**Kick-off: CNC router for large sheets**

Furniture and joinery plants want to cut panels in house. They run the machine themselves, two shifts a day, and their own fitters repair it, so wearing parts must be standard and easy to reach. We are to build a three-axis wood router with a vacuum table and a control cabinet, 120 a year. Price matters a great deal: this is the low end of the industrial market.

**Work**
- Sheets of 2000 x 3000 mm, cut anywhere on their face; stock up to 150 mm thick passes under a fitted cutter.
- 12 mm shank cutters of up to 1 kg, side force 500 N, at least 4 kW at the spindle.
- Rapid travel 25 m/min across the sheet, 5 m/min up and down.
- Cut parts true to 0.3 mm.
- Six vacuum zones, switched separately, at 0.8 bar below the room's pressure. Odd work is held with M8 clamp bolts.
- 4000 N of material, spread over the table.

**Site**
- Floor space 4.5 m long and 4.0 m wide, cabinet included. The forklift limits the machine to 2000 kg.
- Supply 380 V three-phase with neutral and earth, from a 32 A connector; 6.5 kW without the vacuum pump.
- The site has the vacuum pump (63 mm pipe), dust extraction (100 mm hose) and a fence.
- An ordinary desktop computer, 380 x 340 x 165 mm, runs the job.
- Wood dust everywhere. Electrical equipment to IEC 60204-1; the cutter stands still within 10 s of a stop.

We have a general machine builder's shop for machining, grinding, fabrication, sheet metal, painting and assembly, with outside suppliers for castings, forgings, mouldings, profiles, plating and electronics.

**Design reasoning**

**What moves: the sheet or the bridge**

A moving table needs twice the sheet's length, over 6 m, and the site has 4.5 m. So the sheet lies still and a gantry travels over it. The bed is 3640 mm long and the table 2080 x 3100 mm, at a height of 740 mm.

The worst load is 500 N sideways at the cutter's tip. The spindle's rated torque gives less: 2.4 N m on a 6 mm radius is 400 N.

**A bed that stays straight**

The bed is welded from S235 hollow section: side beams 100 x 200 x 6 mm on six legs. At 120 a year this needs no pattern, as a casting would. Welding pulls it out of line, so it is stress-relieved and straightened before the guide seats are milled and ground into one plane. Milling takes off 3 mm and leaves a shoulder that each rail is set against.

The long rails lie outside the table and below its surface. Their racks hang teeth down, where chips don't settle.

Ten cross members, 310 mm apart, carry the table with the front end beam. Each takes about 400 N of the 4000 N and sags 0.15 mm (5WL³/384EI, span 1940 mm).

**Holding sheets and odd pieces**

Twelve strips of 25 mm phenolic laminate form six zones. Laminate swells less than fibreboard, and a worn strip unscrews by itself. Grooves 30 mm apart spread the vacuum, and a foam cord seals each field. One inner field, 0.24 x 1.38 m, presses a sheet down with 26 kN at 0.8 bar. At a friction of 0.2 that holds 5 kN sideways, far above the cutting force. Between the strips lie extruded T-slot tracks for M8 bolts, 1 mm below the surface.

Each zone has its own ball valve at the front. The pipes are glued PVC, 40 mm to the zones and 63 mm to the pump.

**The bridge**

The beam is a 200 x 250 x 8 mm tube on uprights 2380 mm apart. Under 500 N along the bed it bends 0.015 mm (FL³/48EI). A 150 mm square tube of the same wall would bend three times as far and has no room for rails 200 mm apart. The uprights are 15.88 mm plate with a bent column welded on. Ground pads and dowels locate the beam, so it can come off and go back.

**Driving 3 m of travel**

A 32 mm ball screw 3.5 m long whips at about 350 rpm; even with a 25 mm lead it would need 1000 rpm for 25 m/min. Rack and pinion has no such limit.

The motors are NEMA 34 steppers of 8.5 N m, cheap and easy to replace. I count on nine tenths of that at standstill and a third of the result at the cutting feed. Straight on a pinion of 15.9 mm radius, one motor would give only 160 N while cutting. A toothed belt from 18 to 90 teeth brings this to 800 N, and 2400 N at standstill. The cross axis has one such unit and the gantry one on each side, so 800 N and 1600 N stand against 500 N. Rapid travel asks for 1250 rpm.

All three units are alike, so the plant keeps one set of spares. Each swings on a pivot, and a spring presses its pinion into the rack and takes out the play. The spring is squeezed 9 mm at 60 N/mm, which gives 540 N, and acts at twice the pinion's lever: 1080 N at the mesh. The teeth push apart with 0.386 x 800 = 309 N while cutting. Plates and motor bridges are aluminium, milled or cut from an extruded profile.

**The head**

The vertical axis is short, so a 25 x 5 ball screw suits it: 5 m/min is 1000 rpm. Its 4.5 N m stepper gives about 1700 N in motion, against some 250 N of slide weight plus 500 N of cutting. The motor hangs behind the carriage and drives through a belt, which keeps the head at 1560 mm above the floor. A ball screw can run back under the slide's weight, so this motor has a power-off brake.

The guide blocks stand 181 mm apart. With the tip 287 mm below the lower pair, that pair takes 500 x 468/181 = 1290 N, or 650 N a block for a force along the bed, against a rating of 17.8 kN. The head's plates are milled from 6061 and dowelled where position counts.

The spindle is a bought air-cooled unit of 4.5 kW and 18,000 rpm with an ER32 collet. Water cooling would add a pump and hoses for the fitters to look after. The dust shoe, with its hose socket and captive nut, is printed in PA12; 120 a year don't pay for a mould.

**Cables, oil and stopping**

Cables run through two chains of 75 mm bend radius and through ducts in the beam. The spindle's screened cable is unbroken from inverter to plug; the others meet terminals in a box beside the bed. Two hand pumps oil all twelve guide blocks, the ball nut and the three pinions.

Three stop buttons act on a two-channel safety relay. It blocks the steps, drops the brake and lets the inverter brake the spindle, set to 4 s; the contactor opens after 5 s. Turning a button free starts nothing.

The cabinet is folded 1.52 mm sheet on a 3.04 mm floor, with power below, the computer above it, then a keyboard drawer and a screen window. The power bay and the computer's each have a fan that blows in filtered air. There are no louvres, which would let dust into a computer on mains voltage.

Close to the bed, the gantry's drive cover would pass the cabinet's side by 20 mm and could crush a hand or a body. So the cabinet stands 540 mm clear of the cover, and a stop welded below each hinge holds an open door at 90 degrees. This leaves 510 mm beside the door, where ISO 13854 asks 500 mm for a body. Only the brakes of its castors keep the cabinet there, and a push could close the gap again. Before release it needs a bracket that bolts it to the floor, which isn't in the model yet. The work lamp has a rigid arm that keeps within the drive cover's width. The conduit to the bed crosses the gap on the floor; at the height of its gland, 205 mm, it would sooner trip a fitter. Even there it needs a cable ramp, still to be drawn.

**Building and repairing it**

The bed is welded, finished and painted; then come pipes, table, rails and racks. The uprights go on their blocks, the beam on the uprights, and two of the bench-built drive units on the uprights. The carriage follows with the third unit, then screw, slide and spindle, then cables and covers. Drive covers, hood and panels come off with a few screws.

**Check against the brief**

- Whole sheet: met, about 2047 x 3010 mm between the limit switches. Lengthwise only 10 mm is to spare in all, so the sheet must be laid with care.
- Stock 150 mm thick: met, 185 mm under a cutter standing 55 mm out of the collet.
- Force and power: 500 N met by all three drives at the cutting feed; 4.5 kW met. Cutters: met, the collet takes 12 mm shanks and 1 kg adds only 10 N to the slide's weight.
- Rapids: to be tested. Steppers lose torque at 1250 rpm, and at the vertical axis's 1000; first their torque curves have to be set against friction and acceleration.
- 0.3 mm: to be tested on cut parts.
- Table load: met, 0.15 mm sag and 3 N/mm² in the cross members, which yield at 235. Six zones and M8 clamping: met; vacuum with a leaking sheet to be tested.
- Floor: met, 3.76 x 3.98 m; about 4.0 m long with the drawer out and 4.2 m with a door open. The far drive cover may pass the floor's edge by only 20 mm, so whether the site's fence keeps people out there has to be checked. The cabinet's four filters face the opposite edge and share the same 20 mm, so whether air and a fitter can reach them has to be checked too.
- Mass: met on an estimate of 1700 to 1790 kg; to be weighed.
- 380 V, 32 A connector, 63 mm pipe and 100 mm hose: met. 6.5 kW at full load: not shown. Spindle 4.5, axes 0.8, computer 0.2 and 24 V supply 0.15 kW leave 0.85 kW for all losses; these have to be added up, then tested.
- Computer: met, its bay takes 380 x 340 x 165 mm; the screen is still to be chosen.
- Wood dust: to be tested. The power bay and the computer's get filtered air, and the screen's bay is closed. A screen of up to 40 W warms that bay by 6 K: 40/(5.5 x 1.2), at 5.5 W/m²K over 1.2 m² of sheet.
- Cooling the computer behind its filters: not met yet. Its 200 W, at 10 K above the room, ask for 60 m³/h (200 x 3600/(1206 x 10)); whether the fan moves that much through two filters has to be worked out. The power bay's cooling isn't shown either: the losses of inverter, transformer and drivers must be set against its fan.
- Stop within 10 s and IEC 60204-1: to be tested.
- Two shifts: to be tested. The loaded pinion bearing reaches about 45,000 h at 10 m/min by estimate.
- Repair: guides, racks, belts and bearings are standard parts; how well a fitter reaches them is to be tested.
- Price: not costed.

These weak spots stay open. The steppers have no encoders, so a lost step goes unnoticed until the next homing; either they get encoders, or the buyer must be asked. In a full stall the teeth push apart with 927 N; with the gantry unit's own weight (about 80 N) and the pivot's offset (2400 x 4.1/82 = 120 N), that exceeds the spring's 1080 N in one direction, and the pinion may jump. Squeezed 11 mm, the spring would give 1320 N; the pinion bearing's life must then be reckoned anew. At the foot of the stroke the collet is 30 mm above the table, which lets short cutters through a sheet but long ones into the table; only tool offsets and a soft limit prevent that. A tool setter, for which the board has an input, must be added.

design.py (build123d, millimetres) builds the pieces and their assembly, and ends with product, the parts list, where each made piece names the folder of its shop programs. Its other words: bodies: what moves as one, the first standing still; joins: how the copies of a body hold; joints: a tree, each at 0 in the pose drawn; stops: copies that meet at the end of a range; couples: gears, screws, belts and cables; springs: their two ends; cables: drawn only; order: each copy with the way it comes from, and how far; show: about six seconds of the product at work; bends: pressed aside as the other moves; carries: the load of its use; yearly: how many are made in a year; spec: the ratings, loads, sizes and flows of such a product; drives: what moves each axis; tools: tool points with their payload; tolerances: datums, sizes and fits that matter, by piece. Part 1 of 6:

FILE: design.py
"""Three-axis moving-gantry wood router for 2000 x 3000 mm sheets, with a six-zone vacuum table and its control cabinet."""

import math
from functools import cache

from build123d import *


# ---- Stock
SHEET, SHEET_HEAVY, PLATE_THIN, PLATE_WALL, PLATE_FOOT, PLATE_THICK = 1.52, 3.04, 4.76, 6.35, 12.7, 15.88
ALU = 20  # tooling plate
PITCH = {3: 0.5, 4: 0.7, 5: 0.8, 6: 1, 8: 1.25, 10: 1.5, 12: 1.75}
TAP_DRILL = {3: 2.5, 4: 3.3, 5: 4.2, 6: 5, 8: 6.8, 10: 8.5, 12: 10.2}
CLEAR = {3: 3.4, 4: 4.5, 5: 5.5, 6: 6.6, 8: 9, 10: 11, 12: 13.5}
COVER_HOLE = CLEAR[6]  # for the M5 screws of welded covers and panels
COUNTERBORE = {4: 7.5, 5: 9.5, 6: 11, 8: 14.5}
CAP_HEAD = {3: (5.5, 3, 2.5), 4: (7, 4, 3), 5: (8.5, 5, 4), 6: (10, 6, 5), 8: (13, 8, 6), 12: (18, 12, 10)}  # ISO 4762: across, high, key
BUTTON_HEAD = {3: (5.7, 1.65, 2), 4: (7.6, 2.2, 2.5), 5: (9.5, 2.75, 3), 6: (10.5, 3.3, 4)}  # ISO 7380
NUT, BOLT_HEAD = {4: (7, 3.2), 6: (10, 5.2), 8: (13, 6.8), 10: (16, 8.4)}, 5.3  # ISO 4032: across flats, high; ISO 4017 M8
NYLOC, FLANGE_SCREW = {4: 5, 6: 7, 10: 11.4}, (13.6, 1.2, 20)  # ISO 10511: high; ISO 7380-2 M6, over slots: flange, its height, length
EARTH_STUD, EARTH_RING = (18, 2, 12), (12, 1, 5.6, 13, 26.5)  # M6 stud: flange, its height, length; ring terminal: across, thick, barrel, its start, its end
VENT = 7  # lets the air out of closed tubes while they are welded
LEAD_IN = 0.5
WASHER = (10.5, 20, 2)  # ISO 7089 M10: bore, across, thick
DOWEL, SMALL_DOWEL, DOWEL_FIT = (8, 24), (6, 20), (-0.02, 0.03)  # ISO 2338: across, long; the reamed hole that grips it, and the one that slips over it
DOWEL_TIGHT, DOWEL_EASY, PIN_TIGHT, PIN_EASY = [d + fit for d in (DOWEL[0], SMALL_DOWEL[0]) for fit in DOWEL_FIT]
NIP = 0.6  # a clamped bearing stands so far out of its seat, which is more than its width can fall short
SEAT_STOCK = 3  # milled off a guide's seat after welding, which leaves the shoulder that its rail is set against

# ---- Bed
BED_W, BED_TOP = 2140, 715
BED_L = 3640
FRAME_TUBE = (100, 200, 6, 10)  # width, height, wall, corner
LEG_TUBE = (150, 200, 6, 10)
LOW_TUBE = (80, 120, 4, 6)
CROSS_TUBE = (60, 80, 6, 8)
ARM_TUBE, ARM_L, ARM_SEAT = (40, 40, 4, 6), 260, 178
LEG_X, LOW_TOP = 985, 245
LEG_Y = (LEG_TUBE[1] / 2, BED_L / 2, BED_L - LEG_TUBE[1] / 2)
FRAME_LOW = BED_TOP - FRAME_TUBE[1]
SIDE_X, SPAN = (BED_W - FRAME_TUBE[0]) / 2, BED_W - 2 * FRAME_TUBE[0]
BAY_W, BAY_L = 2 * LEG_X - LEG_TUBE[0], LEG_Y[1] - LEG_Y[0] - LEG_TUBE[1]
FASCIA_W, FASCIA_H, FASCIA_CORNER = 2160, 200, 12
PANEL_H, PANEL_Z, PANEL_GAP, PANEL_IN = FRAME_LOW - LOW_TOP - 2, (FRAME_LOW + LOW_TOP) / 2, 1, 10
CLEAT_W, CLEAT_T, CLEAT_L, CLEAT_PITCH = 40, 5, 240, 186

# ---- Table
TABLE_W, TABLE_L, STRIP_T = 2080, 3100, 25
TRACK_PITCH, TRACK_W, TRACK_H, TRACK_FLOOR = 325, 30, 24, 5
T_MOUTH, T_WIDE, T_LIP, T_HIGH = 10, 18, 5, 9  # T-slot for M8 clamp bolts
TRACK_X = [k * TRACK_PITCH for k in range(-2, 3)] + [s * (TABLE_W + TRACK_W) / 2 for s in (-1, 1)]
STRIP_L, INNER_W, OUTER_W = TABLE_L / 2, TRACK_PITCH - TRACK_W, TABLE_W / 2 - 2 * TRACK_PITCH - TRACK_W / 2  # two lengths to a strip
GROOVE_W, GROOVE_DEEP, GRID, GRID_ROWS, INNER_CELLS, OUTER_CELLS = 6.35, 6, 30, 50, 8, 10
STRIP_MARGIN, STRIP_END, STRIP_SINK = 11.5, 18, 11
STRIP_PLAY = 0.5  # between a strip and the track on either side
GRID_EDGE = (INNER_W - INNER_CELLS * GRID) / 2
PORT_D, PORT_SOCKET, PORT_LEAD = 32, 12, 2
CORD_D, CORD_ROWS, CORD_GRIP = 8, 46, 0.04  # the foam cord's frame lies 35 inside the ends of a 3000 sheet
PORT_PLUG, SPARE_PLUGS = (31, 33, 12), [(x, 260) for x in range(-200, 50, 45)]  # small end, large end, height; their places in the drawer
CROSS_PITCH = STRIP_L / 5
ZONE_X = [TRACK_PITCH / 2, 1.5 * TRACK_PITCH, 2 * TRACK_PITCH + TRACK_W / 2 + GRID_EDGE + OUTER_CELLS * GRID / 2]
STRIP_Y = (STRIP_L / 2, 1.5 * STRIP_L)
STRIP_ROWS = [s * y for s in (-1, 1) for y in (CROSS_PITCH / 2, STRIP_L / 2 - STRIP_END)]
STRIP_SCREW_X = [k * TRACK_PITCH + s * (TRACK_W / 2 + STRIP_MARGIN) for k in range(-2, 3) for s in (-1, 1)]
EDGE_SCREW_X = TABLE_W / 2 - STRIP_MARGIN
TRACK_ROWS = sorted([STRIP_END, STRIP_L - STRIP_END, TABLE_L - STRIP_END, *(k * CROSS_PITCH for k in range(1, 10) if k != 5)])  # on every bearer
DECK_GAP = 2
DECK_SCREWS = [(x, y) for x in (STRIP_SCREW_X[0], STRIP_SCREW_X[2], STRIP_SCREW_X[-3], STRIP_SCREW_X[-1]) for y in (TABLE_L + STRIP_END, BED_L - STRIP_END)]

# ---- Vacuum
VALVE_PITCH, VALVE_Y, DISC_D, DISC_T, STEM_HOLE = 275, 47, 110, 0.91, 36
VALVE_X = [(k - 2.5) * VALVE_PITCH for k in range(6)]
VALVE_THREAD, VALVE_TPI, VALVE_BORE, VALVE_L, VALVE_DEEP, VALVE_AF, VALVE_BALL, VALVE_STEM = 41.91, 2.309, 32, 86, 18, 49, 44.8, 10  # G1 1/4
VALVE_NECK, LEVER_T, LEVER_W, LEVER_L, LEVER_RISE, LEVER_HUB = 42, 3, 20, 120, 14, (9, 14)
PIPE = {40: (2, 50, 47, 21), 63: (3, 75, 70, 32)}  # PVC to EN 1452: wall, fitting's outside, middle to mouth, middle to stop
GLUE_GAP, STREET_REACH, BRANCH_MOUTH, BRANCH_STOP, HOSE_BEND = 0.1, 30, 60, 34, 480
MANIFOLD_Y, MANIFOLD_Z, OUTLET_X, OUTLET_OUT = LOW_TUBE[0] + ARM_SEAT, LOW_TOP + 63 / 2, -830, 60
VALVE_Z = MANIFOLD_Z + STREET_REACH + VALVE_L / 2
ZONE_Z = 2 * VALVE_Z - MANIFOLD_Z
SADDLE_PITCH, SADDLE_T, SADDLE_W = 96, 2, 25
PIPE_CLAMP, CLAMP_ROWS, CLAMP_ROD = (48, 20), (3, 7), 225  # outside, width; the cross members that the zone pipes hang from; from the pipe's middle to the rod's end
GAUGE_X, GAUGE_Z, GAUGE_D, GAUGE_BEZEL, GAUGE_DEEP, NIPPLE_L = 830, 420, 63, 72, 26, 16

# ---- Profile rails: width, height, waist, hole, counterbore, its depth, block's top, gap, width, length, steel length, holes along, across, thread, depth
GUIDE = {25: (23, 22, 16.6, 7, 11, 9, 40, 5.5, 48, 84, 58, 35, 35, 6, 8), 20: (20, 17.5, 14.6, 6, 9.5, 8.5, 30, 4.6, 44, 77.5, 50.5, 36, 32, 5, 6)}
RAIL_PITCH, Y_RAIL_L, X_RAIL_L, Z_RAIL_L = 60, 3480, 2380, 490
OIL_NIPPLE, OIL_BAR, OIL_PITCH = (7, 8), (68, 16, 12), 14  # across, long; a distributor's bar, and its outlets apart

# ---- Rack and pinion, module 1.5 helical: 5 mm a tooth, 100 mm a turn
MODULE, TOOTH_PITCH, PINION_TEETH, PINION_W, PINION_HUB, BACKLASH = 1.5, 5, 20, 20, 4, 0.05  # the flanks close 0.13 further in, and 0.25 stays free over the tips
HELIX = math.acos(MODULE * math.pi / TOOTH_PITCH)
PRESSURE = math.atan(math.tan(math.radians(20)) / math.cos(HELIX))
PINION_R = PINION_TEETH * TOOTH_PITCH / (2 * math.pi)
RACK_L, RACK_S, RACK_HOLE_PITCH, RACK_HOLES, RACK_HOLE_UP, RACK_SINK = 1150, 20, 125, 9, 8, 7
RACK_BACK = PINION_R + RACK_S - MODULE  # from the pinion's axis

# ---- Reduction unit, about the pinion's axis: z = 0 is its seat, x points to the motor and the rack
RACK_MID, PINION_LOW = -65, -74
SHAFT_END, SHAFT_SEAT, SHAFT_COLLAR, KEY_W, KEY_L, KEY_SHAFT, KEY_HUB = 14, 20.01, 25, 5, 20, 3, 2.3  # seat 20 k5; key DIN 6885
B6004, B6204 = (20, 42, 12, 27), (20, 47, 14, 28.6)  # bore, outside, width, inner ring
HOUSING_D, HOUSING_LOW, HOUSING_WAIST, HOUSING_FLANGE, HOUSING_FLANGE_T, HOUSING_PCD = 60, -50, 36, 84, 8, 72
PILOT_PLAY, SEAT_PLAY, BEARING_FLOAT = 0.05, 0.02, 1  # the outer rings slip into their seats, H7
# The 6204 beside the pinion floats: 2.1 kN on it at the rated thrust, for 45000 h at 10 m/min, and 3.8 of its 6.55 kN in a stall. The clamped 6004 takes the helix's thrust.
LOCATING_Z = ALU + NIP - B6004[2]
BELT_PITCH, BELT_LAND, BELT_BACK, BELT_TOOTH = 5, 0.57, 1.17, 2  # HTD 5M
BELT_W, BELT_TEETH, BIG_TEETH, SMALL_TEETH, PULLEY_FLANGE, PULLEY_PLAY, PULLEY_HUB = 20, 115, 90, 18, 1.5, 2, 9
PULLEY_Z, PULLEY_L = 28, BELT_W + PULLEY_PLAY + 2 * PULLEY_FLANGE
KEY_Z = (PINION_LOW + (PINION_W + PINION_HUB) / 2, PULLEY_Z + PULLEY_L / 2)
END_WASHER_D, HUB_D, MOTOR_PLUG = 20, 26, 8
DRIVE_OUTLINE = [(-48, 48), (-5, 48), (-5, 95), (50, 95), (77, 68), (190, 68)]  # one half
PIVOTS, PIVOT_D, PIVOT_SEAT, PIVOT_SLOT = [(20, -82), (20, 82)], 12, 12.01, 16
PIVOT_BUSH, PIVOT_SHIM, SHOULDERS = (12.03, 14, 15), (18, 1), (35, 40)  # bore, outside, length; across, thick; the shoulder's length on an upright and on the shelf
SPRING_D, SPRING_WIRE, SPRING_COILS, SPRING_L, SPRING_FREE, SPRING_X, SPRING_POCKET = 15, 3, 8, 40, 49, -35, 15.5  # 60 N/mm: 540 N, and twice that at the pinion
SPRING_FLOOR, TENSION_L = -47.5, 30  # the spring goes in slack, and a bolt tensions it
LUG_X, LUG_W, LUG_SCREWS = (-57, -27), 42, [(-46, 68), (-46, 96)]
BRIDGE_H, BRIDGE_TOP, BRIDGE_IN, BRIDGE_LEG, BRIDGE_W, BRIDGE_FOOT, BRIDGE_SCREW, BRIDGE_SLOT = 45, 10, 80, 8, 134, 8, (25, 57.5), 13
WINDOW_D = HOUSING_FLANGE + 8
MOTOR_S, MOTOR_L, MOTOR_P, MOTOR_PILOT, MOTOR_SHAFT, MOTOR_CAP, MOTOR_REAR, BRAKE_L = 86, 118, 69.6, 73, 37, 9, 20, 38  # NEMA 34

# ---- Y axis and uprights, about the right pinion's axis on the outer face of its plate
UPRIGHT_X, GANTRY_Y, AXLE_Z, Y_TRAVEL = 1190, 3045, 580, (-2765, 255)
Y_MID, Y_RAIL_X, Y_BLOCK = 1780, 1115, 165
LEDGE_W, LEDGE_T, LEDGE_L = 70, 24, Y_RAIL_L / 2  # two lengths to a side, each of them one setting of the gantry mill
LEDGE_Z, RACK_SEAT_W = AXLE_Z + RACK_BACK, UPRIGHT_X + RACK_MID - RACK_S / 2 - BED_W / 2
SHOE_Z, SHOE_T, SHOE_L, SHOE_IN, SHOE_STOCK = RACK_BACK + LEDGE_T + GUIDE[25][6], 23, 410, -102, 25.4
COVER_L, COVER_OUT, COVER_TOP, COVER_KNEE, COVER_HIP, COVER_FLOOR, COVER_CHAMFER = 430, 250, 250, 200, 55, 20, 50
PAN_L, PAN_LOW, COLUMN_OUT, COLUMN_TOP, SLOPE, COLUMN_BEND = 360, -80, 132, 355, 39, 8
COVER_SCREW_Z, STOP_BUTTON_AT, COVER_NOTCH = (80, 175), (112, 130), (115, 95, 155)
PAD_X, PAD_T, PAD_BOLTS, PAD_DOWELS, PAD_HOLE = (-65, 135), 12.5, [(x, y) for x in (-42, 95) for y in (-55, 55)], [(-42, 0), (112, 0)], (50, 64)
BEAM_FOOT_W = 150  # on the flat of the tube, with a land for its welds
SLING_HOLE = (42, 328, 16)  # along, up, across
STOP_LUG_L, STOP_LUG_H, STOP_LUG_T, STOP_LUG_Y, STOP_Z = 46, 40, 16, 175, 560
Y_STOP, X_STOP = (100, 65, 12, 56, 72, 6, (28, 52), 16), (80, 50, 10, 40, 58, 8, (34,), 10)  # height, foot, wall, width, buffer's height; screws: thread, behind the face, off the middle
BUFFER, SMALL_BUFFER = (30, 30, 8, 20), (15, 15, 4, 10)  # diameter, height, stud and its length
SWITCH_S, SWITCH_L, SWITCH_PITCH, SWITCH_SINK, SWITCH_GAP, HOME_OFF = 18, 36, 14, 4.5, 2.5, 5
DOG_OFF = HOME_OFF - NUT[8][0] / 2  # on Y and Z the edge of the dog's head trips the switch HOME_OFF short of the buffer
Y_SWITCH, SWITCH_LEAD_Y = (118, RACK_BACK + LEDGE_T / 2), 160
LEAD_Z = Y_SWITCH[1] + 25
Y_DOGS = [GANTRY_Y + Y_SWITCH[0] + end - s * DOG_OFF - Y_MID for s, end in zip((-1, 1), Y_TRAVEL)]  # home and far limit, from the rail's middle
Y_OIL_Z = 61  # the distributor on an upright's inner face
LAMP_AT, LAMP_PITCH, LAMP_FOOT, LAMP_NECK, LAMP_HEAD = (20, 295), 44, (60, 60, 30), 16, (64, 95)
LAMP_WAY = [(-30, 0, 10), (-80, -15, 30), (-90, -50, 100), (-45, -100, 145), (60, -135, 108)]  # from the middle of its foot, within the drive cover's width
LAMP_AIM = (1, -0.3, -0.6)

# ---- Beam, about the middle of its front face
BEAM_L, BEAM_TUBE, BEAM_Y, BEAM_Z = 2700, (200, 250, 8, 12), 3020, 1085  # depth and wall
SEAT_W, SEAT_T, DATUM_W, X_RAIL_Z = 25, 7, 5, 100
DIAPHRAGM_X, PLUG_HOLE, BEAM_HOLE, BEAM_OUTLET = (-900, -300, 300, 900), 13, 48, (-220, -35, 90)
DUCT_D, DUCTS = 63, ((-1140, -285), (-155, 1140))  # cable ducts through the diaphragms
HATCH_S, HATCH_PITCH, CAP_WINDOW, CAP_PITCH = 150, 124, (114, 164), (140, 190)
X_PINION_Y, X_STROKE, HEAD_X = 55, 1035, -15
X_RACK_Y = X_PINION_Y + RACK_BACK - RACK_HOLE_UP
OILER, OILER_Z, OILER_PITCH, OIL_LEAD, OIL_HOLE = (64, (-85, 12), 80), 5, 84, (46, -60), 14  # the tank's width, heights and depth

# ---- Head, about the beam's front face
HEAD_W, HEAD_LOW, HEAD_HIGH, X_BLOCK = 210, -140, 378, 62
CARRIAGE_BACK = -SEAT_T - GUIDE[25][6]
CARRIAGE_FACE, RISER_T, RISER_Z = CARRIAGE_BACK - ALU, 34, (-53, 218)  # the Z plate rises in front of the hood
SLIDE_BACK = CARRIAGE_FACE - GUIDE[20][6] - RISER_T
SCREW_Y = CARRIAGE_FACE - 27
Z_RAIL_X, Z_RAIL_MID, Z_BLOCKS, Z_TRAVEL = 70, 120, (-13, 168), (-70, 145)  # at the foot of the stroke a cutter that stands 30 out of the collet reaches the table
SHELF_TOP, SHELF_END, EDGE_SCREWS_X = BEAM_TUBE[1] / 2 + SEAT_T + RACK_S / 2 - RACK_MID, 295, (-92, -36, 36, 92)
SHELF_SLOT, SHELF_LEADS, LEAD_HOLE = ((-98, -74), (212, 286)), [(-7, -36), (7, -36)], 9
TOP_T, TOP_FRONT, THRUST_LIP, RETAINER_D, RETAINER_PCD = 28, -125, 35, 60, 51
TOP_Z = HEAD_HIGH + TOP_T
Z_BELT_W, Z_BELT_TEETH, Z_PULLEY_TEETH, Z_PULLEY_Z = 15, 70, 24, TOP_Z + 8
Z_PULLEY_L, Z_KEY, Z_MOTOR_L, LOCK_NUT = Z_BELT_W + PULLEY_PLAY + 2 * PULLEY_FLANGE + PULLEY_HUB, Z_PULLEY_Z + 16, 80, (32, 6)
Z_MOTOR_Y = SCREW_Y + (Z_BELT_TEETH - Z_PULLEY_TEETH) * BELT_PITCH / 2
MOTOR_PLATE_T, MOTOR_PLATE_W, MOTOR_PLATE_Y, MOTOR_PLATE_FORK, MOTOR_PLATE_SCREWS = 8, 150, (-112, 68), (94, -45), [(x, y) for x in (-62, 62) for y in (-96, -64)]
SCREW_D, SCREW_LEAD, NUT_D, NUT_L, NUT_FLANGE, NUT_FLAT, NUT_FLANGE_T, NUT_PCD = 25, 5, 40, 51, 62, 48, 10, 51  # ball screw 25 x 5, DIN 69051 nut
SCREW_Z, CIRCLIP = (-116, TOP_Z + NIP - 2 * B6004[2]), (19, 1.2, 25)
FOOT_W, FOOT_H, BLOCK_DEEP, FOOT_SCREWS = 72, 30, 51, [(x, HEAD_LOW + 21) for x in (-28.5, 28.5)]
LOW_BUFFERS, HIGH_BUFFERS = [(x, SCREW_Y - 18) for x in (-18, 18)], [(s * Z_RAIL_X, SLIDE_BACK + RISER_T / 2) for s in (-1, 1)]
NUT_BOX_W, NUT_BOX_DEEP, NUT_BOX_H, NUT_BOX_Z = 76, CARRIAGE_FACE - 3 - SLIDE_BACK, 45, HEAD_LOW + FOOT_H + SMALL_BUFFER[1] - Z_TRAVEL[0]
NUT_BOX_SCREWS = [(x, NUT_BOX_Z + z) for x in (-31, 31) for z in (10, 34)]
NUT_SCREWS = [(NUT_PCD / 2 * math.cos(math.radians(a)), SCREW_Y + NUT_PCD / 2 * math.sin(math.radians(a))) for a in (0, 45, 135, 180, 225, 315)]
X_SWITCH, Z_SWITCH, Z_LEAD = (-35, 45), (-30, 335), (-30, 295)
X_DOGS, Z_DOG = [X_SWITCH[0] + s * (X_STROKE - HOME_OFF) for s in (-1, 1)], (Z_SWITCH[0], Z_SWITCH[1] - Z_TRAVEL[1] + DOG_OFF)
# Dowels locate the top plate, the foot block, the nut housing and the risers, and each Z rail is set against two
TOP_PINS, FOOT_PINS = [(x, CARRIAGE_BACK - ALU / 2) for x in (-76, 76)], [(x, HEAD_LOW + 7) for x, _ in FOOT_SCREWS]
NUT_BOX_PINS, RISER_PINS = [(x, NUT_BOX_Z + 22) for x in (-31, 31)], (15, 105)
RAIL_PINS, RAIL_PIN_OUT = [(s * (Z_RAIL_X - GUIDE[20][0] / 2 - SMALL_DOWEL[0] / 2), z) for s in (-1, 1) for z in (-60, 300)], 3.5
X_OIL_Z, Z_OIL_Z, Z_OIL_LEAD, NUT_OIL_Y = -10, 110, (32, 180), -19  # distributors behind the carriage and the Z plate, the way between them, the nut's nipple
SLIDE_W, SLIDE_Z = 204, (-130, 261)
ADAPTER_T, ADAPTER_W, ADAPTER_Z, ADAPTER_SCREWS = 16, 200, (-112, 160), [(x, z) for x in (-72, 72) for z in (-85, 50, 135)]
ADAPTER_FACE = SLIDE_BACK - ALU - ADAPTER_T
SPINDLE_W, SPINDLE_DEEP, SPINDLE_Z, SPINDLE_AXIS, SPINDLE_SCREWS = 106, 110, (-123, 160), 52, [(x, z) for x in (-35, 35) for z in (-75, 105)]
SPINDLE_Y, COWL_D, COWL_H, NOSE_D, NOSE_Z, COLLET_Z, CUTTER_D, TIP_Z = ADAPTER_FACE - SPINDLE_AXIS, 100, 50, 80, -200, -245, 12, -300  # collet ER32
ARBOR_D, SPINDLE_PLUG = 40, (-12, -20, 30)
ROD_X, ROD_D, ROD_Z, HOLDER_S, HOLDER_H, KNOB_Z, KNOB_STUD = -88, 12, (-200, 100), 24, 36, (-5, -130), 30
HOLDER_SCREWS = [(ROD_X, KNOB_Z[0] + z) for z in (-9, 9)]
ROD_FLAT, ROD_FLATS = 1.5, [(KNOB_Z[0] - 9, KNOB_Z[0] + 33), (KNOB_Z[1] - 4, KNOB_Z[1] + 4)]  # the knobs bear on these: the shoe is set 6 up to 30 down, and can't turn or drop
DUST_LUG, NUT_WALL, NUT_PLAY, HOSE_D, HOSE_DEEP = 20, 6, 0.3, 100, 30
DUST_Z, DUST_R, DUST_WALL, LOBE_AT, LOBE_R, LOBE_RISE, BRUSH_LOW, BRUSH_FLARE = (-215, -129), 66, 3, (135, -40), 54, 18, TIP_Z, 78  # the hem is level with the tip
HOOD_TOP, HOOD_FRONT, HOOD_REAR, HOOD_LOW, HOOD_CHAMFER = 475, -127, 300, 160, (100, 77)
HOOD_SCREWS = [(CARRIAGE_BACK - ALU / 2, 235), (CARRIAGE_BACK - ALU / 2, 320), (180, SHELF_TOP - ALU / 2)]
HOOD_GLAND = (-15, 380)

# ---- Cable chains and trays
CHAIN_W, CHAIN_H, CHAIN_R, CHAIN_PITCH, CHAIN_SIDE, CHAIN_BAR, CHAIN_FOOT = 86, 35, 75, 50, 8, (16, 4), (20, 22)
CHAIN_TALL, CHAIN_SHOE, CHAIN_CHEEK = 2 * CHAIN_R + CHAIN_H, 8, 4
Y_CHAIN_X, Y_CHAIN_FIXED, Y_CHAIN_END, Y_CHAIN_RUNS = -1257, 1620, -55, 1800
HANGER_Z, HANGER_W, HANGER_SCREWS = PAN_LOW - 10, 80, [(y, -56) for y in (-60, -20)]
TRAY_X, TRAY_W, TRAY_H, TRAY_BEND, TRAY_Y, BOX_L, BOX_H, BOX_GLAND_Z = -1238, 156, 70, 5, (1350, 3560), 250, 120, 66
TRAY_Z = AXLE_Z + HANGER_Z - CHAIN_SHOE - CHAIN_TALL - SHEET
STRIP_TERMINAL, STRIP_WAYS, STRIP_PITCH, STRIPS_AT = (206, 20, 28, 196), 24, 7.5, [(14, 135), (54, 135)]  # length, width, height, screws apart; one for the motors, one for 24 V
BOX_SCREWS, BOX_EARTH = (30, BOX_L - 30), (-55, 50)
GRIP_T, GRIP_WINDOW, GRIP_PITCH, GRIP_AT = 14, (54, 21), 70, -9  # strain relief ahead of a chain's fixed end
UPRIGHT_EARTH = (-115, 150)
X_CHAIN_Y, X_CHAIN_Z, X_CHAIN_FIXED, X_CHAIN_END, X_CHAIN_RUNS = 251, -98, 0, -30, 1200
X_TRAY, X_TRAY_W, X_TRAY_BACK, X_TRAY_LIP, X_TRAY_SCREWS = (-60, 1240), 100, 90, 30, (60, 420, 780, 1140)
X_HANGER_X, X_HANGER_SCREWS = (X_CHAIN_END, 45, 92), [(76, X_CHAIN_Y + y) for y in (-5, 25)]

# ---- Cabinet, about the foot of its front
CAB_X, CAB_Y, CAB_W, CAB_LOW, CAB_TOP, CAB_RETURN = -2250, 80, 540, 70, 1605, 25  # leaves room for a body between an open door and the gantry
CAB_DEEP = 530
DOOR_T, DOOR_GAP, DOOR_OFF, DOOR_SWING = 20, 3, 1, 90
DOOR_STOP = (30, 60, 35)  # how far out, how deep, and how far below the hinge's middle
DOOR_LINES = (74.5, 795.5, 1038.5, 1164.5, CAB_TOP + DOOR_GAP / 2)  # lower door, PC door, drawer, screen door
DOORS = {"Lower door": (0, 430, (151, 736)), "PC door": (1, 908, (848, 996)), "Screen door": (3, 1386, (1235, 1534))}  # bay, lock, hinges
HINGE_D, HINGE_L, HINGE_PIN, HINGE_LIFT, HINGE_Y = 10, 40, 5.5, 14, 4.5
LOCK_X, LOCK_W, LOCK_L, LOCK_T, LOCK_PIVOT, LOCK_BOSS, LOCK_SCREWS, CAM_L, CAM_T = -232, 30, 130, 6, 35, 20, (-50, 57), 30, 3
WINDOW_W, WINDOW_H, WINDOW_Z, WINDOW_X, WINDOW_R, PANE_T, PANE_LAP = 380, 266, 1385, 10, 15, 3, 15
LOCK_STOP, BARREL_L, CONTACT_DEEP, CASTOR_D, CASTOR_W, CASTOR_OFF = (6.5, 10), 13, 45, 50, 18, 22
BUTTON_HOLE, BUTTON_Z, BUTTON_X = 22.3, 650, [(k - 2) * 74 - 8 for k in range(5)]
SCREEN_POST = (40, 20, (1185, 1575))  # width, depth, heights
SHELF_LIP, SHELF_UP, SHELF_HOLE, CASTOR_X, CASTOR_Y = 25, 12.5, (180, 440, 60), 215, (40, CAB_DEEP - 40)
PULL_Z, PULL_PITCH = 1071, 96
DRAWER_Z, DRAWER_H, DRAWER_OPEN, RUNNER_L, RUNNER_T, RUNNER_BAR = 1102, 40, 280, 400, 12.7, (16, 25)
RUNNER_Y, RUNNER_H, RUNNER_SCREWS, DRAWER_SCREWS = 4, 35, (40, 360), (190, 340)
RUNNER_X = CAB_W / 2 - SHEET - RUNNER_BAR[1]
CAB_GLAND, CAB_INLET = (440, 205), (330, 135)
INLET_FLANGE, INLET_PITCH, INLET_HOLE, INLET_SHROUD, INLET_PINS = 85, 70, 60, (63.4, 57), (6, 30.3)  # IEC 60309-2, 32 A, five poles: the shroud's outside and bore; the pins and their circle
FAN_AT, VENT_AT, FAN_S, FAN_T, FAN_PITCH, FAN_HOLE, GUARD_T = (250, 200), (400, 690), 120, 25, 105, 112, 1.6
PC_FAN_AT, PC_VENT_AT = (110, 905), (430, 905)  # fresh air at the computer's front, the way out at its rear
FILTER_S, FILTER_T, FILTER_WALL, MAT_T = 150, 16, 2, 9
GLAND = {20: (27, 28, 9, 13, 6), 25: (32, 34, 10, 21, 11), 50: (60, 48, 15, 43, 33)}  # across flats, height, thread length, bore for the conduit, cable or bundle that its seal grips
FLOOR_EARTH, DOOR_EARTH = (130, 300), (170, 560)

# ---- Backplate, about its middle, seen from the door
BACK_W, BACK_H, BACK_Z, BACK_OFF = 460, 660, 435, 30
BACK_SCREWS = [(x, y) for x in (-215, 215) for y in (-310, 310)]
DRIVER, DRIVER_AT, DRIVER_PITCH = (52, 151, 97), [(-10 + 65 * k, 225) for k in range(4)], 139
INVERTER, INVERTER_AT, INVERTER_PITCH = (140, 250, 175), (-150, 70), (120, 236)  # 100 free below it and 150 above
RESISTOR, RESISTOR_AT, RESISTOR_PITCH = (165, 60, 30), (140, -200), 150
SUPPLY, SUPPLY_AT, SUPPLY_SCREWS, SUPPLY_FOOT = (97, 159, 30), (0, 45), [(-43, -74), (43, 74)], 1.2
TOROID, TOROID_AT, TOROID_DISH = (160, 70), (145, -65), 25
FOOT_T, TERMINAL_H = 3, 10
DIN_H, DIN_END, TERMINAL_RAIL, GEAR_RAIL = 7.5, 10, (400, (0, -295)), (250, (-85, -200))  # top-hat rail EN 60715, 35 x 7.5: length, middle
MAIN_BREAKER, CONTROL_BREAKER, CONTACTOR = (72, 81, 68, -160, 4, GEAR_RAIL), (18, 81, 68, -114, 1, GEAR_RAIL), (45, 77, 86, -81.5, 4, GEAR_RAIL)  # width, height, depth, place across, ways, rail
TOROID_BREAKER, SAFETY_RELAY, TERMINALS = (36, 81, 68, -40, 2, GEAR_RAIL), (22.5, 99, 114, -9, 4, GEAR_RAIL), (333, 48, 42, 0, 64, TERMINAL_RAIL)
BOARD, BOARD_AT, BOARD_OFF, BOARD_CORNER = (150, 100, 1.6), (140, 80), 10, 2
BOARD_SCREWS = [(x, y) for x in (-70, 0, 70) for y in (-45, 45)]
BOARD_PORT, PORT_POSTS, PLUG_H, BOARD_PLUGS = (0, 31), 47.1, 8, [(x, -34) for x in (-64, -52, -38, -24, -10, 11, 37, 58)]  # D-sub 25; supply, four drivers, switches, inverter, brake
PC, KEYBOARD = (380, 340, 165), (420, 140, 22)

X, Y, Z = Vector(1, 0, 0), Vector(0, 1, 0), Vector(0, 0, 1)
ORIGIN, SIDES = (0, 0, 0), (-1, 1)
LOW, HIGH = (Align.CENTER, Align.CENTER, Align.MIN), (Align.CENTER, Align.CENTER, Align.MAX)


# ======== Features that many pieces share

def aim(at, way, x=None):
    """The place at a point whose z axis points along way."""
    return Location(Plane(at, x_dir=x, z_dir=way))


def row(count, pitch):
    return [(k - (count - 1) / 2) * pitch for k in range(count)]


def grid(along, across, at=(0, 0)):
    return [(at[0] + x, at[1] + y) for x in row(2, along) for y in row(2, across)]


def ring(pcd, at=(0, 0)):
    return grid(pcd / math.sqrt(2), pcd / math.sqrt(2), at)


def at_x(x, points):
    return [(x, y, z) for y, z in points]


def at_y(y, points):
    return [(x, y, z) for x, z in points]


def at_z(z, points):
    return [(x, y, z) for x, y in points]


def wide(size, middle=0):
    return middle - size / 2, middle + size / 2


def slab(x, y, z, mode=Mode.ADD):
    """A block between two limits on each axis."""
    with Locations((min(x), min(y), min(z))):
        Box(abs(x[1] - x[0]), abs(y[1] - y[0]), abs(z[1] - z[0]), align=Align.MIN, mode=mode)


def boss(at, way, d, length, mode=Mode.ADD):
    with Locations(aim(at, way)):
        Cylinder(d / 2, length, align=LOW, mode=mode)


def holes(points, way, d, depth):
    with Locations(*[aim(p, way) for p in points]):
        Cylinder(d / 2, depth, align=LOW, mode=Mode.SUBTRACT)


def tapped(points, way, m, depth):
    """Blind threads, drilled three pitches deeper."""
    holes(points, way, m, depth)
    holes(points, way, TAP_DRILL[m], depth + 3 * PITCH[m])


def counterbored(points, way, m, depth, sink):
    holes(points, way, CLEAR[m], depth)
    holes(points, way, COUNTERBORE[m], sink)


def seat(at, way, d, depth, lead=LEAD_IN):
    """A bore with a lead-in."""
    holes([at], way, d, depth)
    with Locations(aim(at, way)):
        Cone(d / 2 + lead, d / 2, lead, align=LOW, mode=Mode.SUBTRACT)


def outline(points, radius=0):
    """A polygon, its corners rounded."""
    turn = sum(a[0] * b[1] - b[0] * a[1] for a, b in zip(points, [*points[1:], points[0]]))
    with BuildSketch() as shape:
        Polygon(*(points if turn > 0 else points[::-1]), align=None)
        if radius:
            fillet(shape.vertices(), radius)
    return shape.sketch


def box_section(w, h, wall, corner):
    with BuildSketch() as section:
        RectangleRounded(w, h, corner)
        RectangleRounded(w - 2 * wall, h - 2 * wall, corner - wall, mode=Mode.SUBTRACT)
    return section.sketch


def folded(points, t, radius=None):
    """The section of a bent sheet: points run along one face, the metal lies to their left."""
    radius, face = radius or t, [Vector(p) for p in points]
    ways = [(b - a).normalized() for a, b in zip(face, face[1:])]
    lefts = [Z.cross(w) for w in ways]
    other = [p + (a + b) * t / (1 + a.dot(b)) for p, a, b in zip(face, [lefts[0], *lefts], [*lefts, lefts[-1]])]
    with BuildSketch() as section:
        Polygon(*[(p.X, p.Y) for p in face + other[::-1]], align=None)
        for k in range(1, len(face) - 1):
            outer, inner = (face[k], other[k]) if ways[k - 1].cross(ways[k]).Z > 0 else (other[k], face[k])
            fillet(section.vertices().sort_by_distance(inner)[0], radius)
            fillet(section.vertices().sort_by_distance(outer)[0], radius + t)
    return section.sketch


def along_x(sketch, limits, mode=Mode.ADD):
    """Extrudes a section drawn in y and z."""
    extrude(Plane.YZ.offset(min(limits)) * sketch, abs(limits[1] - limits[0]), dir=X, mode=mode)


def along_y(sketch, limits, mode=Mode.ADD):
    """Extrudes a section drawn in x and z."""
    extrude(Plane.XZ.offset(-min(limits)) * sketch, abs(limits[1] - limits[0]), dir=Y, mode=mode)


def along_z(sketch, limits, mode=Mode.ADD):
    extrude(Plane.XY.offset(min(limits)) * sketch, abs(limits[1] - limits[0]), dir=Z, mode=mode)


def turned(points):
    """Revolves a half section of (diameter, z) about z."""
    revolve(Plane.XZ * outline([(d / 2, z) for d, z in points]), Axis.Z)


def hexagon(af):
    with BuildSketch() as shape:
        RegularPolygon(af / 2, 6, major_radius=False)
    return shape.sketch


def rounded(x, y, radius):
    return outline([(x[0], y[0]), (x[1], y[0]), (x[1], y[1]), (x[0], y[1])], radius)


def slots(points, length, width, rotation=0):
    with BuildSketch() as shape:
        with Locations(*points):
            SlotOverall(length, width, rotation=rotation)
    return shape.sketch


def mirrored(piece, plane=Plane.YZ):
    with BuildPart() as other:
        add(piece)
        mirror(about=plane, mode=Mode.REPLACE)
    return other.part


def rail_holes(length):
    return row(int((length - 16) // RAIL_PITCH) + 1, RAIL_PITCH)


def rack_holes(sections):
    return [middle + x for middle in row(sections, RACK_L) for x in row(RACK_HOLES, RACK_HOLE_PITCH)]


def block_holes(size, at, upright=False):
    along, across = GUIDE[size][11:13]
    return grid(across, along, at) if upright else grid(along, across, at)


def pitch_radius(teeth):
    return teeth * BELT_PITCH / (2 * math.pi)


def centres(teeth, first, second):
    """The distance between two pulleys at which a belt of so many teeth is tight."""
    r1, r2, c = pitch_radius(first), pitch_radius(second), teeth * BELT_PITCH / 4
    for _ in range(20):
        a = math.asin((r1 - r2) / c)
        c = (teeth * BELT_PITCH - r1 * (math.pi + 2 * a) - r2 * (math.pi - 2 * a)) / (2 * math.cos(a))
    return c


def slope_y(z):
    """Where the upright's sloping front lies at a height."""
    return -COVER_L / 2 + (z - COVER_KNEE) / math.tan(math.radians(SLOPE))


def bay(k):
    """The lower and upper edge of a front of the cabinet."""
    return DOOR_LINES[k] + DOOR_GAP / 2, DOOR_LINES[k + 1] - DOOR_GAP / 2


MOTOR_X = centres(BELT_TEETH, BIG_TEETH, SMALL_TEETH)
BRIDGE_SCREWS = grid(2 * BRIDGE_SCREW[0], 2 * BRIDGE_SCREW[1])
Y_BLOCK_SCREWS = [p for s in SIDES for p in block_holes(25, (Y_RAIL_X - UPRIGHT_X, s * Y_BLOCK), True)]
X_BLOCK_AT = grid(2 * X_BLOCK, 2 * X_RAIL_Z)
X_BLOCK_SCREWS = [p for at in X_BLOCK_AT for p in block_holes(25, at)]
Z_BLOCK_AT = [(s * Z_RAIL_X, z) for s in SIDES for z in Z_BLOCKS]
Z_BLOCK_SCREWS = [p for at in Z_BLOCK_AT for p in block_holes(20, at, True)]
Z_RAIL_SCREWS = [(s * Z_RAIL_X, Z_RAIL_MID + z) for s in SIDES for z in rail_holes(Z_RAIL_L)]
Y_STOP_FACES = (GANTRY_Y - STOP_LUG_Y + Y_TRAVEL[0] - BUFFER[1], GANTRY_Y + STOP_LUG_Y + Y_TRAVEL[1] + BUFFER[1])
X_STOP_FACE = X_STROKE + HEAD_W / 2 + BUFFER[1]
PAD_Y = BEAM_Y + BEAM_TUBE[0] / 2 - GANTRY_Y
PLATE_PINS = [(s * Z_RAIL_X, z) for s in SIDES for z in RISER_PINS] + NUT_BOX_PINS
OIL_SCREWS = row(2, 4 * OIL_PITCH)
OIL_PORTS = [(x, 1) for x in row(3, OIL_PITCH)] + [(x, -1) for x in row(2, 2 * OIL_PITCH)]  # a distributor's outlets: along it, and on which side


# ======== Bed

def stop_screws(stop):
    """The screws of a stop bracket: behind its face, and off its middle."""
    return [(back, s * stop[7]) for back in stop[6] for s in SIDES]


def make_right_side_beam():
    w, h, wall, _ = FRAME_TUBE
    with BuildPart() as beam:
        along_y(box_section(*FRAME_TUBE), (0, BED_L))
        holes([(EDGE_SCREW_X - SIDE_X, y + dy, h / 2) for y in STRIP_Y for dy in STRIP_ROWS], -Z, 6, wall)
        holes([(TRACK_X[-1] - SIDE_X, y, h / 2) for y in TRACK_ROWS], -Z, 5, wall)
        holes([(w / 2, face + s * back, STOP_Z - FRAME_LOW - h / 2 + dz) for s, face in zip(SIDES, Y_STOP_FACES) for back, dz in stop_screws(Y_STOP)], -X, Y_STOP[5], wall)
        holes([(0, BED_L / 4, -h / 2)], Z, VENT, wall)
    return beam.part


def make_left_side_beam():
    return mirrored(make_right_side_beam())


def table_bearer(tube, rows):
    """A tube across the bed, tapped for the strips and the tracks."""
    _, h, wall, _ = tube
    with BuildPart() as bearer:
        along_x(box_section(*tube), wide(SPAN))
        holes([(x, y, h / 2) for x in STRIP_SCREW_X for y in rows], -Z, 6, wall)
        holes([(x, rows[0], h / 2) for x in TRACK_X[:5]], -Z, 5, wall)
        holes([(0, 0, -h / 2)], Z, VENT, wall)
    return bearer.part


def make_end_beam():
    return table_bearer(FRAME_TUBE, [STRIP_END - FRAME_TUBE[0] / 2])


def make_cross_member():
    return table_bearer(CROSS_TUBE, [0])


def make_hanger_member():
    with BuildPart() as member:
        add(make_cross_member())
        holes([(s * x, 0, -CROSS_TUBE[1] / 2) for s in SIDES for x in ZONE_X], Z, 8, CROSS_TUBE[2])
    return member.part


def make_joint_member():
    return table_bearer(CROSS_TUBE, [-STRIP_END, STRIP_END])


def make_leg():
    with BuildPart() as leg:
        along_z(box_section(*LEG_TUBE), (0, FRAME_LOW - PLATE_FOOT))
    return leg.part


def make_foot_plate():
    with BuildPart() as plate:
        along_z(rounded(wide(LEG_TUBE[0]), wide(LEG_TUBE[1]), LEG_TUBE[3]), (0, PLATE_FOOT))
        holes([ORIGIN], Z, 12, PLATE_FOOT)  # M12 for the site's levelling screw
    return plate.part


def lower_rail(length, saddle=None):
    _, h, wall, _ = LOW_TUBE
    with BuildPart() as rail:
        along_x(box_section(*LOW_TUBE), wide(length))
        holes([(0, 0, -h / 2)], Z, VENT, wall)
        if saddle:
            holes([(saddle + x, 0, h / 2) for x in row(2, SADDLE_PITCH)], -Z, 4, wall)
    return rail.part


def make_end_rail():
    return lower_rail(BAY_W)


def make_middle_rail():
    return lower_rail(BAY_W, OUTLET_X)


def make_side_rail():
    return lower_rail(BAY_L)


def make_arm():
    with BuildPart() as arm:
        along_x(box_section(*ARM_TUBE), (0, ARM_L))
        holes([(ARM_SEAT + x, 0, ARM_TUBE[1] / 2) for x in row(2, SADDLE_PITCH)], -Z, 4, ARM_TUBE[2])
    return arm.part


def make_fascia():
    w, c = FASCIA_W / 2, FASCIA_CORNER
    with BuildPart() as fascia:
        along_z(outline([(-w, 0), (-w, c - FASCIA_H), (c - w, -FASCIA_H), (w - c, -FASCIA_H), (w, c - FASCIA_H), (w, 0)], 3), (0, PLATE_THIN))
    return fascia.part


def make_cleat():
    with BuildPart() as cleat:
        Box(CLEAT_W, CLEAT_L, CLEAT_T, align=HIGH)
        holes([(0, y, 0) for y in row(2, CLEAT_PITCH)], -Z, 5, CLEAT_T)
    return cleat.part


def make_ledge():
    """The rail stands against the shoulder on top, and the rack lies in the rebate below."""
    rail, top = Y_RAIL_X - BED_W / 2, LEDGE_T + SEAT_STOCK
    shoulder = rail - GUIDE[25][0] / 2
    with BuildPart() as ledge:
        along_y(outline([(0, -SEAT_STOCK), (RACK_SEAT_W, -SEAT_STOCK), (RACK_SEAT_W, 0), (LEDGE_W, 0), (LEDGE_W, LEDGE_T), (shoulder, LEDGE_T), (shoulder, top), (0, top)]),
                wide(LEDGE_L))
        tapped([(rail, y, LEDGE_T) for y in rail_holes(LEDGE_L)], -Z, 6, 14)
        tapped([(LEDGE_W, s * (abs(y) - LEDGE_L / 2), LEDGE_T / 2) for s in SIDES for y in Y_DOGS], -X, 8, 14)
    return ledge.part


def make_y_rack_seat():
    with BuildPart() as bar:
        slab((0, RACK_SEAT_W), wide(3 * RACK_L), (-RACK_S - SEAT_STOCK, -SEAT_STOCK))
        tapped([(RACK_SEAT_W, y, -RACK_HOLE_UP) for y in rack_holes(3)], -X, 6, 14)
    return bar.part


def panel(width):
    with BuildPart() as sheet:
        along_z(rounded(wide(width - 2 * PANEL_GAP), wide(PANEL_H), 2), (0, SHEET))
        holes(at_z(0, grid(width - CLEAT_W, CLEAT_PITCH)), Z, COVER_HOLE, SHEET)
    return sheet.part


def make_side_panel():
    return panel(BAY_L)


def make_front_panel():
    with BuildPart() as front:
        add(panel(BAY_W))
        holes([(x, VALVE_Z - PANEL_Z, 0) for x in VALVE_X], Z, STEM_HOLE, SHEET)
        holes([(GAUGE_X, GAUGE_Z - PANEL_Z, 0)], Z, GAUGE_D + 0.5, SHEET)
    return front.part


def make_rear_panel():
    with BuildPart() as rear:
        add(panel(BAY_W))
        along_z(slots([(-OUTLET_X, MANIFOLD_Z - PANEL_Z - 50)], 168, 68, 90), (0, SHEET), Mode.SUBTRACT)
    return rear.part


def make_valve_disc():
    with BuildPart() as disc:
        Cylinder(DISC_D / 2, DISC_T, align=LOW)
        Hole(STEM_HOLE / 2)
    return disc.part


def make_deck():
    with BuildPart() as deck:
        along_z(rounded(wide(BED_W), (DECK_GAP, BED_L - TABLE_L), 3), (0, SHEET_HEAVY))
        holes([(x, y - TABLE_L, 0) for x, y in DECK_SCREWS], Z, CLEAR[6], SHEET_HEAVY)
    return deck.part


def stop_bracket(stop):
    """An angle: its foot lies on z = 0, the buffer's face on x = 0."""
    high, foot, wall, width, buffer, m = stop[:6]
    with BuildPart() as bracket:
        slab((0, foot), wide(width), (0, wall))
        slab((0, wall), wide(width), (0, high))
        holes(at_z(wall, stop_screws(stop)), -Z, CLEAR[m], wall)
        holes([(0, 0, buffer)], X, BUFFER[2], wall)
    return bracket.part


def make_y_stop():
    return stop_bracket(Y_STOP)


def make_x_stop():
    return stop_bracket(X_STOP)


# ======== Table and pipes

def strip_screws(width):
    return [(x, y) for x in (STRIP_MARGIN, width - STRIP_MARGIN) for y in STRIP_ROWS]


def table_strip(width, cells):
    """x = 0 is the edge toward the table's middle, z = 0 the top."""
    middle = GRID_EDGE + cells * GRID / 2
    rim = rounded(wide(cells * GRID + GROOVE_W, middle), wide(GRID_ROWS * GRID + GROOVE_W), GROOVE_W / 2)
    lands = [Wire.make_rect(GRID - GROOVE_W, GRID - GROOVE_W, Plane((middle + x, y))) for x in row(cells, GRID) for y in row(GRID_ROWS, GRID)]
    with BuildPart() as strip:
        slab((STRIP_PLAY, width - STRIP_PLAY), wide(STRIP_L), (-STRIP_T, 0))
        counterbored(at_z(0, strip_screws(width)), -Z, 6, STRIP_T, STRIP_SINK)
        seat((middle, 0, -STRIP_T), Z, 40 + 2 * GLUE_GAP, PORT_SOCKET, PORT_LEAD)
        holes([(middle, 0, 0)], -Z, PORT_D, STRIP_T)
        extrude(Face(rim.face().outer_wire(), lands), GROOVE_DEEP, dir=-Z, clean=False, mode=Mode.SUBTRACT)
    return strip.part


def make_inner_strip():
    return table_strip(INNER_W, INNER_CELLS)


def make_outer_strip():
    return table_strip(OUTER_W, OUTER_CELLS)


def track_section():
    lip, low = TRACK_H - T_LIP, TRACK_H - T_LIP - T_HIGH
    half = [(TRACK_W / 2, 0), (TRACK_W / 2, TRACK_H), (T_MOUTH / 2, TRACK_H), (T_MOUTH / 2, lip), (T_WIDE / 2, lip), (T_WIDE / 2, low), (T_MOUTH / 2, low), (T_MOUTH / 2, TRACK_FLOOR)]
    return half + [(-x, z) for x, z in half[::-1]]


def make_track():
    with BuildPart() as track:
        along_y(outline(track_section()), (0, TABLE_L))
        holes([(0, y, 0) for y in TRACK_ROWS], Z, CLEAR[5], TRACK_FLOOR)
    return track.part


PIPE_L = {"link": VALVE_PITCH - 2 * PIPE[63][3], "nipple": VALVE_X[0] - OUTLET_X - 2 * PIPE[63][3], "suction": BED_L + OUTLET_OUT - MANIFOLD_Y - PIPE[63][3],
          "stub": MANIFOLD_Y - BRANCH_STOP - VALVE_Y - PIPE[40][3], "zone": STRIP_L - 2 * PIPE[40][3], "riser": BED_TOP + PORT_SOCKET - ZONE_Z - PIPE[40][3]}


def pipe(d, length):
    with BuildPart() as tube:
        Cylinder(d / 2, length, align=LOW)
        Hole(d / 2 - PIPE[d][0])
    return tube.part


def make_manifold_pipe():
    return pipe(63, PIPE_L["link"])


def make_manifold_nipple():
    return pipe(63, PIPE_L["nipple"])


def make_suction_pipe():
    return pipe(63, PIPE_L["suction"])


def make_valve_stub():
    return pipe(40, PIPE_L["stub"])


def make_zone_pipe():
    return pipe(40, PIPE_L["zone"])


def make_riser_pipe():
    return pipe(40, PIPE_L["riser"])


# ======== Gantry

def on_upright(points):
    """Points of the reduction unit, for either hand, as y and z of the upright's plate."""
    return sorted({(s * y, x) for x, y in points for s in SIDES})


def make_upright_plate():
    edge, sink = COVER_L / 2 - SHEET, 3
    half = [(PAN_L / 2 - sink, PAN_LOW + sink), (PAN_L / 2 - sink, COVER_FLOOR + sink), (edge, COVER_HIP + sink), (edge, COVER_KNEE - sink)]
    rear = -slope_y(COVER_TOP) - sink
    top = [(rear, COVER_TOP - 2), (rear, COLUMN_TOP), (slope_y(COLUMN_TOP + sink), COLUMN_TOP)]
    with BuildPart() as plate:
        along_x(outline(half + top + [(-y, z) for y, z in half[::-1]], 3), (-PLATE_THICK, 0))
        holes([ORIGIN], -X, WINDOW_D, PLATE_THICK)
        holes(at_x(0, on_upright(PIVOTS)), -X, PIVOT_SEAT, PLATE_THICK)
        holes(at_x(0, on_upright(LUG_SCREWS)), -X, 5, PLATE_THICK)
        holes(at_x(0, HANGER_SCREWS), -X, 6, PLATE_THICK)
        holes([(0, Y_SWITCH[0] + y, Y_SWITCH[1]) for y in row(2, SWITCH_PITCH)], -X, 4, PLATE_THICK)
        holes([(0, y, Y_OIL_Z) for y in OIL_SCREWS], -X, 4, PLATE_THICK)
        holes([(0, *SLING_HOLE[:2])], -X, SLING_HOLE[2], PLATE_THICK)
        holes([(0, s * SWITCH_LEAD_Y, LEAD_Z) for s in SIDES], -X, LEAD_HOLE, PLATE_THICK)  # for the switch's lead and the oil line
        for s in SIDES:
            tapped([(-PLATE_THICK / 2, s * edge, z) for z in COVER_SCREW_Z], -s * Y, 5, 11)
    return plate.part

def make_right_column():
    t, bend, a = PLATE_WALL, PLATE_WALL + COLUMN_BEND, math.radians(SLOPE)
    up, inward = Vector(0, math.cos(a), math.sin(a)), Vector(0, math.sin(a), -math.cos(a))
    foot, head, rear = Vector(0, slope_y(COVER_TOP + 1), COVER_TOP + 1), Vector(0, slope_y(COLUMN_TOP), COLUMN_TOP), -slope_y(COVER_TOP)
    low, high = foot + inward * bend, head + inward * bend
    flange = folded([(0, 0), (COLUMN_OUT, 0), (COLUMN_OUT, bend + 1)], t, COLUMN_BEND)
    with BuildPart() as column:
        along_x(outline([(low.Y, low.Z), (rear - bend, low.Z), (rear - bend, COLUMN_TOP), (high.Y + bend, COLUMN_TOP), (high.Y, high.Z)]), (COLUMN_OUT - t, COLUMN_OUT))
        extrude(Plane(foot, x_dir=X, z_dir=up) * flange, (head - foot).length, dir=up)
        extrude(Plane((0, rear, COLUMN_TOP), x_dir=X, z_dir=-Z) * flange, COLUMN_TOP - COVER_TOP - 1, dir=-Z)
    return column.part


def make_left_column():
    with BuildPart() as column:
        add(mirrored(make_right_column()))
        holes([(-COLUMN_OUT, LAMP_AT[0] + y, LAMP_AT[1]) for y in row(2, LAMP_PITCH)], X, 5, PLATE_WALL)
    return column.part


def make_shoe():
    with BuildPart() as shoe:
        along_z(rounded((SHOE_IN, -PLATE_THICK), wide(SHOE_L), 3), (0, SHOE_T))
        holes(at_z(0, Y_BLOCK_SCREWS), Z, CLEAR[6], SHOE_T)
    return shoe.part


def make_stop_lug():
    with BuildPart() as lug:
        slab((0, STOP_LUG_L), wide(STOP_LUG_H), (0, STOP_LUG_T))
    return lug.part


def pad(width, bolt, dowel):
    with BuildPart() as plate:
        along_z(rounded(PAD_X, wide(width), 5), (0, PAD_T))
        holes(at_z(0, PAD_BOLTS), Z, bolt, PAD_T)
        holes(at_z(0, PAD_DOWELS), Z, dowel, PAD_T)
        holes([(PAD_HOLE[0], 0, 0)], Z, PAD_HOLE[1], PAD_T)
    return plate.part


def make_upright_pad():
    return pad(BEAM_TUBE[0], CLEAR[12], DOWEL_TIGHT)


def make_beam_foot():
    return pad(BEAM_FOOT_W, 12, DOWEL_EASY)


def make_beam():
    deep, high, wall, _ = BEAM_TUBE
    with BuildPart() as beam:
        along_x(Pos(deep / 2, 0) * box_section(*BEAM_TUBE), wide(BEAM_L - 2 * PLATE_WALL))
        holes([(x, 0, s * X_RAIL_Z) for x in rail_holes(X_RAIL_L) for s in SIDES], Y, 6, wall)
        holes([(x, X_RACK_Y, high / 2) for x in rack_holes(2)], -Z, 6, wall)
        holes([(s * (X_STOP_FACE + back), 0, z) for s in SIDES for back, z in stop_screws(X_STOP)] + [(x, 0, X_SWITCH[1]) for x in X_DOGS], Y, 8, wall)
        holes([(s * (UPRIGHT_X + x), deep / 2 + y, -high / 2) for s in SIDES for x, y in PAD_BOLTS], Z, 12, wall)
        holes([(s * (UPRIGHT_X + PAD_HOLE[0]), deep / 2, -high / 2) for s in SIDES], Z, BEAM_HOLE, wall)
        holes([(BEAM_OUTLET[0], deep, BEAM_OUTLET[1])], -Y, BEAM_OUTLET[2], wall)
        holes(at_y(deep, grid(HATCH_PITCH, HATCH_PITCH, BEAM_OUTLET)), -Y, 5, wall)
        holes([(x, deep, X_CHAIN_Z + X_TRAY_BACK - 15) for x in X_TRAY_SCREWS], -Y, 6, wall)
        for s in SIDES:  # the diaphragms are plug-welded through these
            holes([(x, deep * 0.7, s * high / 2) for x in DIAPHRAGM_X], -s * Z, PLUG_HOLE, wall)
    return beam.part


def beam_inside(corner):
    deep, high, wall, _ = BEAM_TUBE
    return rounded(wide(deep - 2 * wall - 0.4), wide(high - 2 * wall - 0.4), corner)


def make_diaphragm():
    with BuildPart() as plate:
        along_z(beam_inside(30), wide(PLATE_WALL))
        holes([(0, BEAM_OUTLET[1], -PLATE_WALL / 2)], Z, DUCT_D + 2 * GLUE_GAP, PLATE_WALL)
    return plate.part


def make_short_duct():
    return pipe(DUCT_D, DUCTS[0][1] - DUCTS[0][0])


def make_long_duct():
    return pipe(DUCT_D, DUCTS[1][1] - DUCTS[1][0])
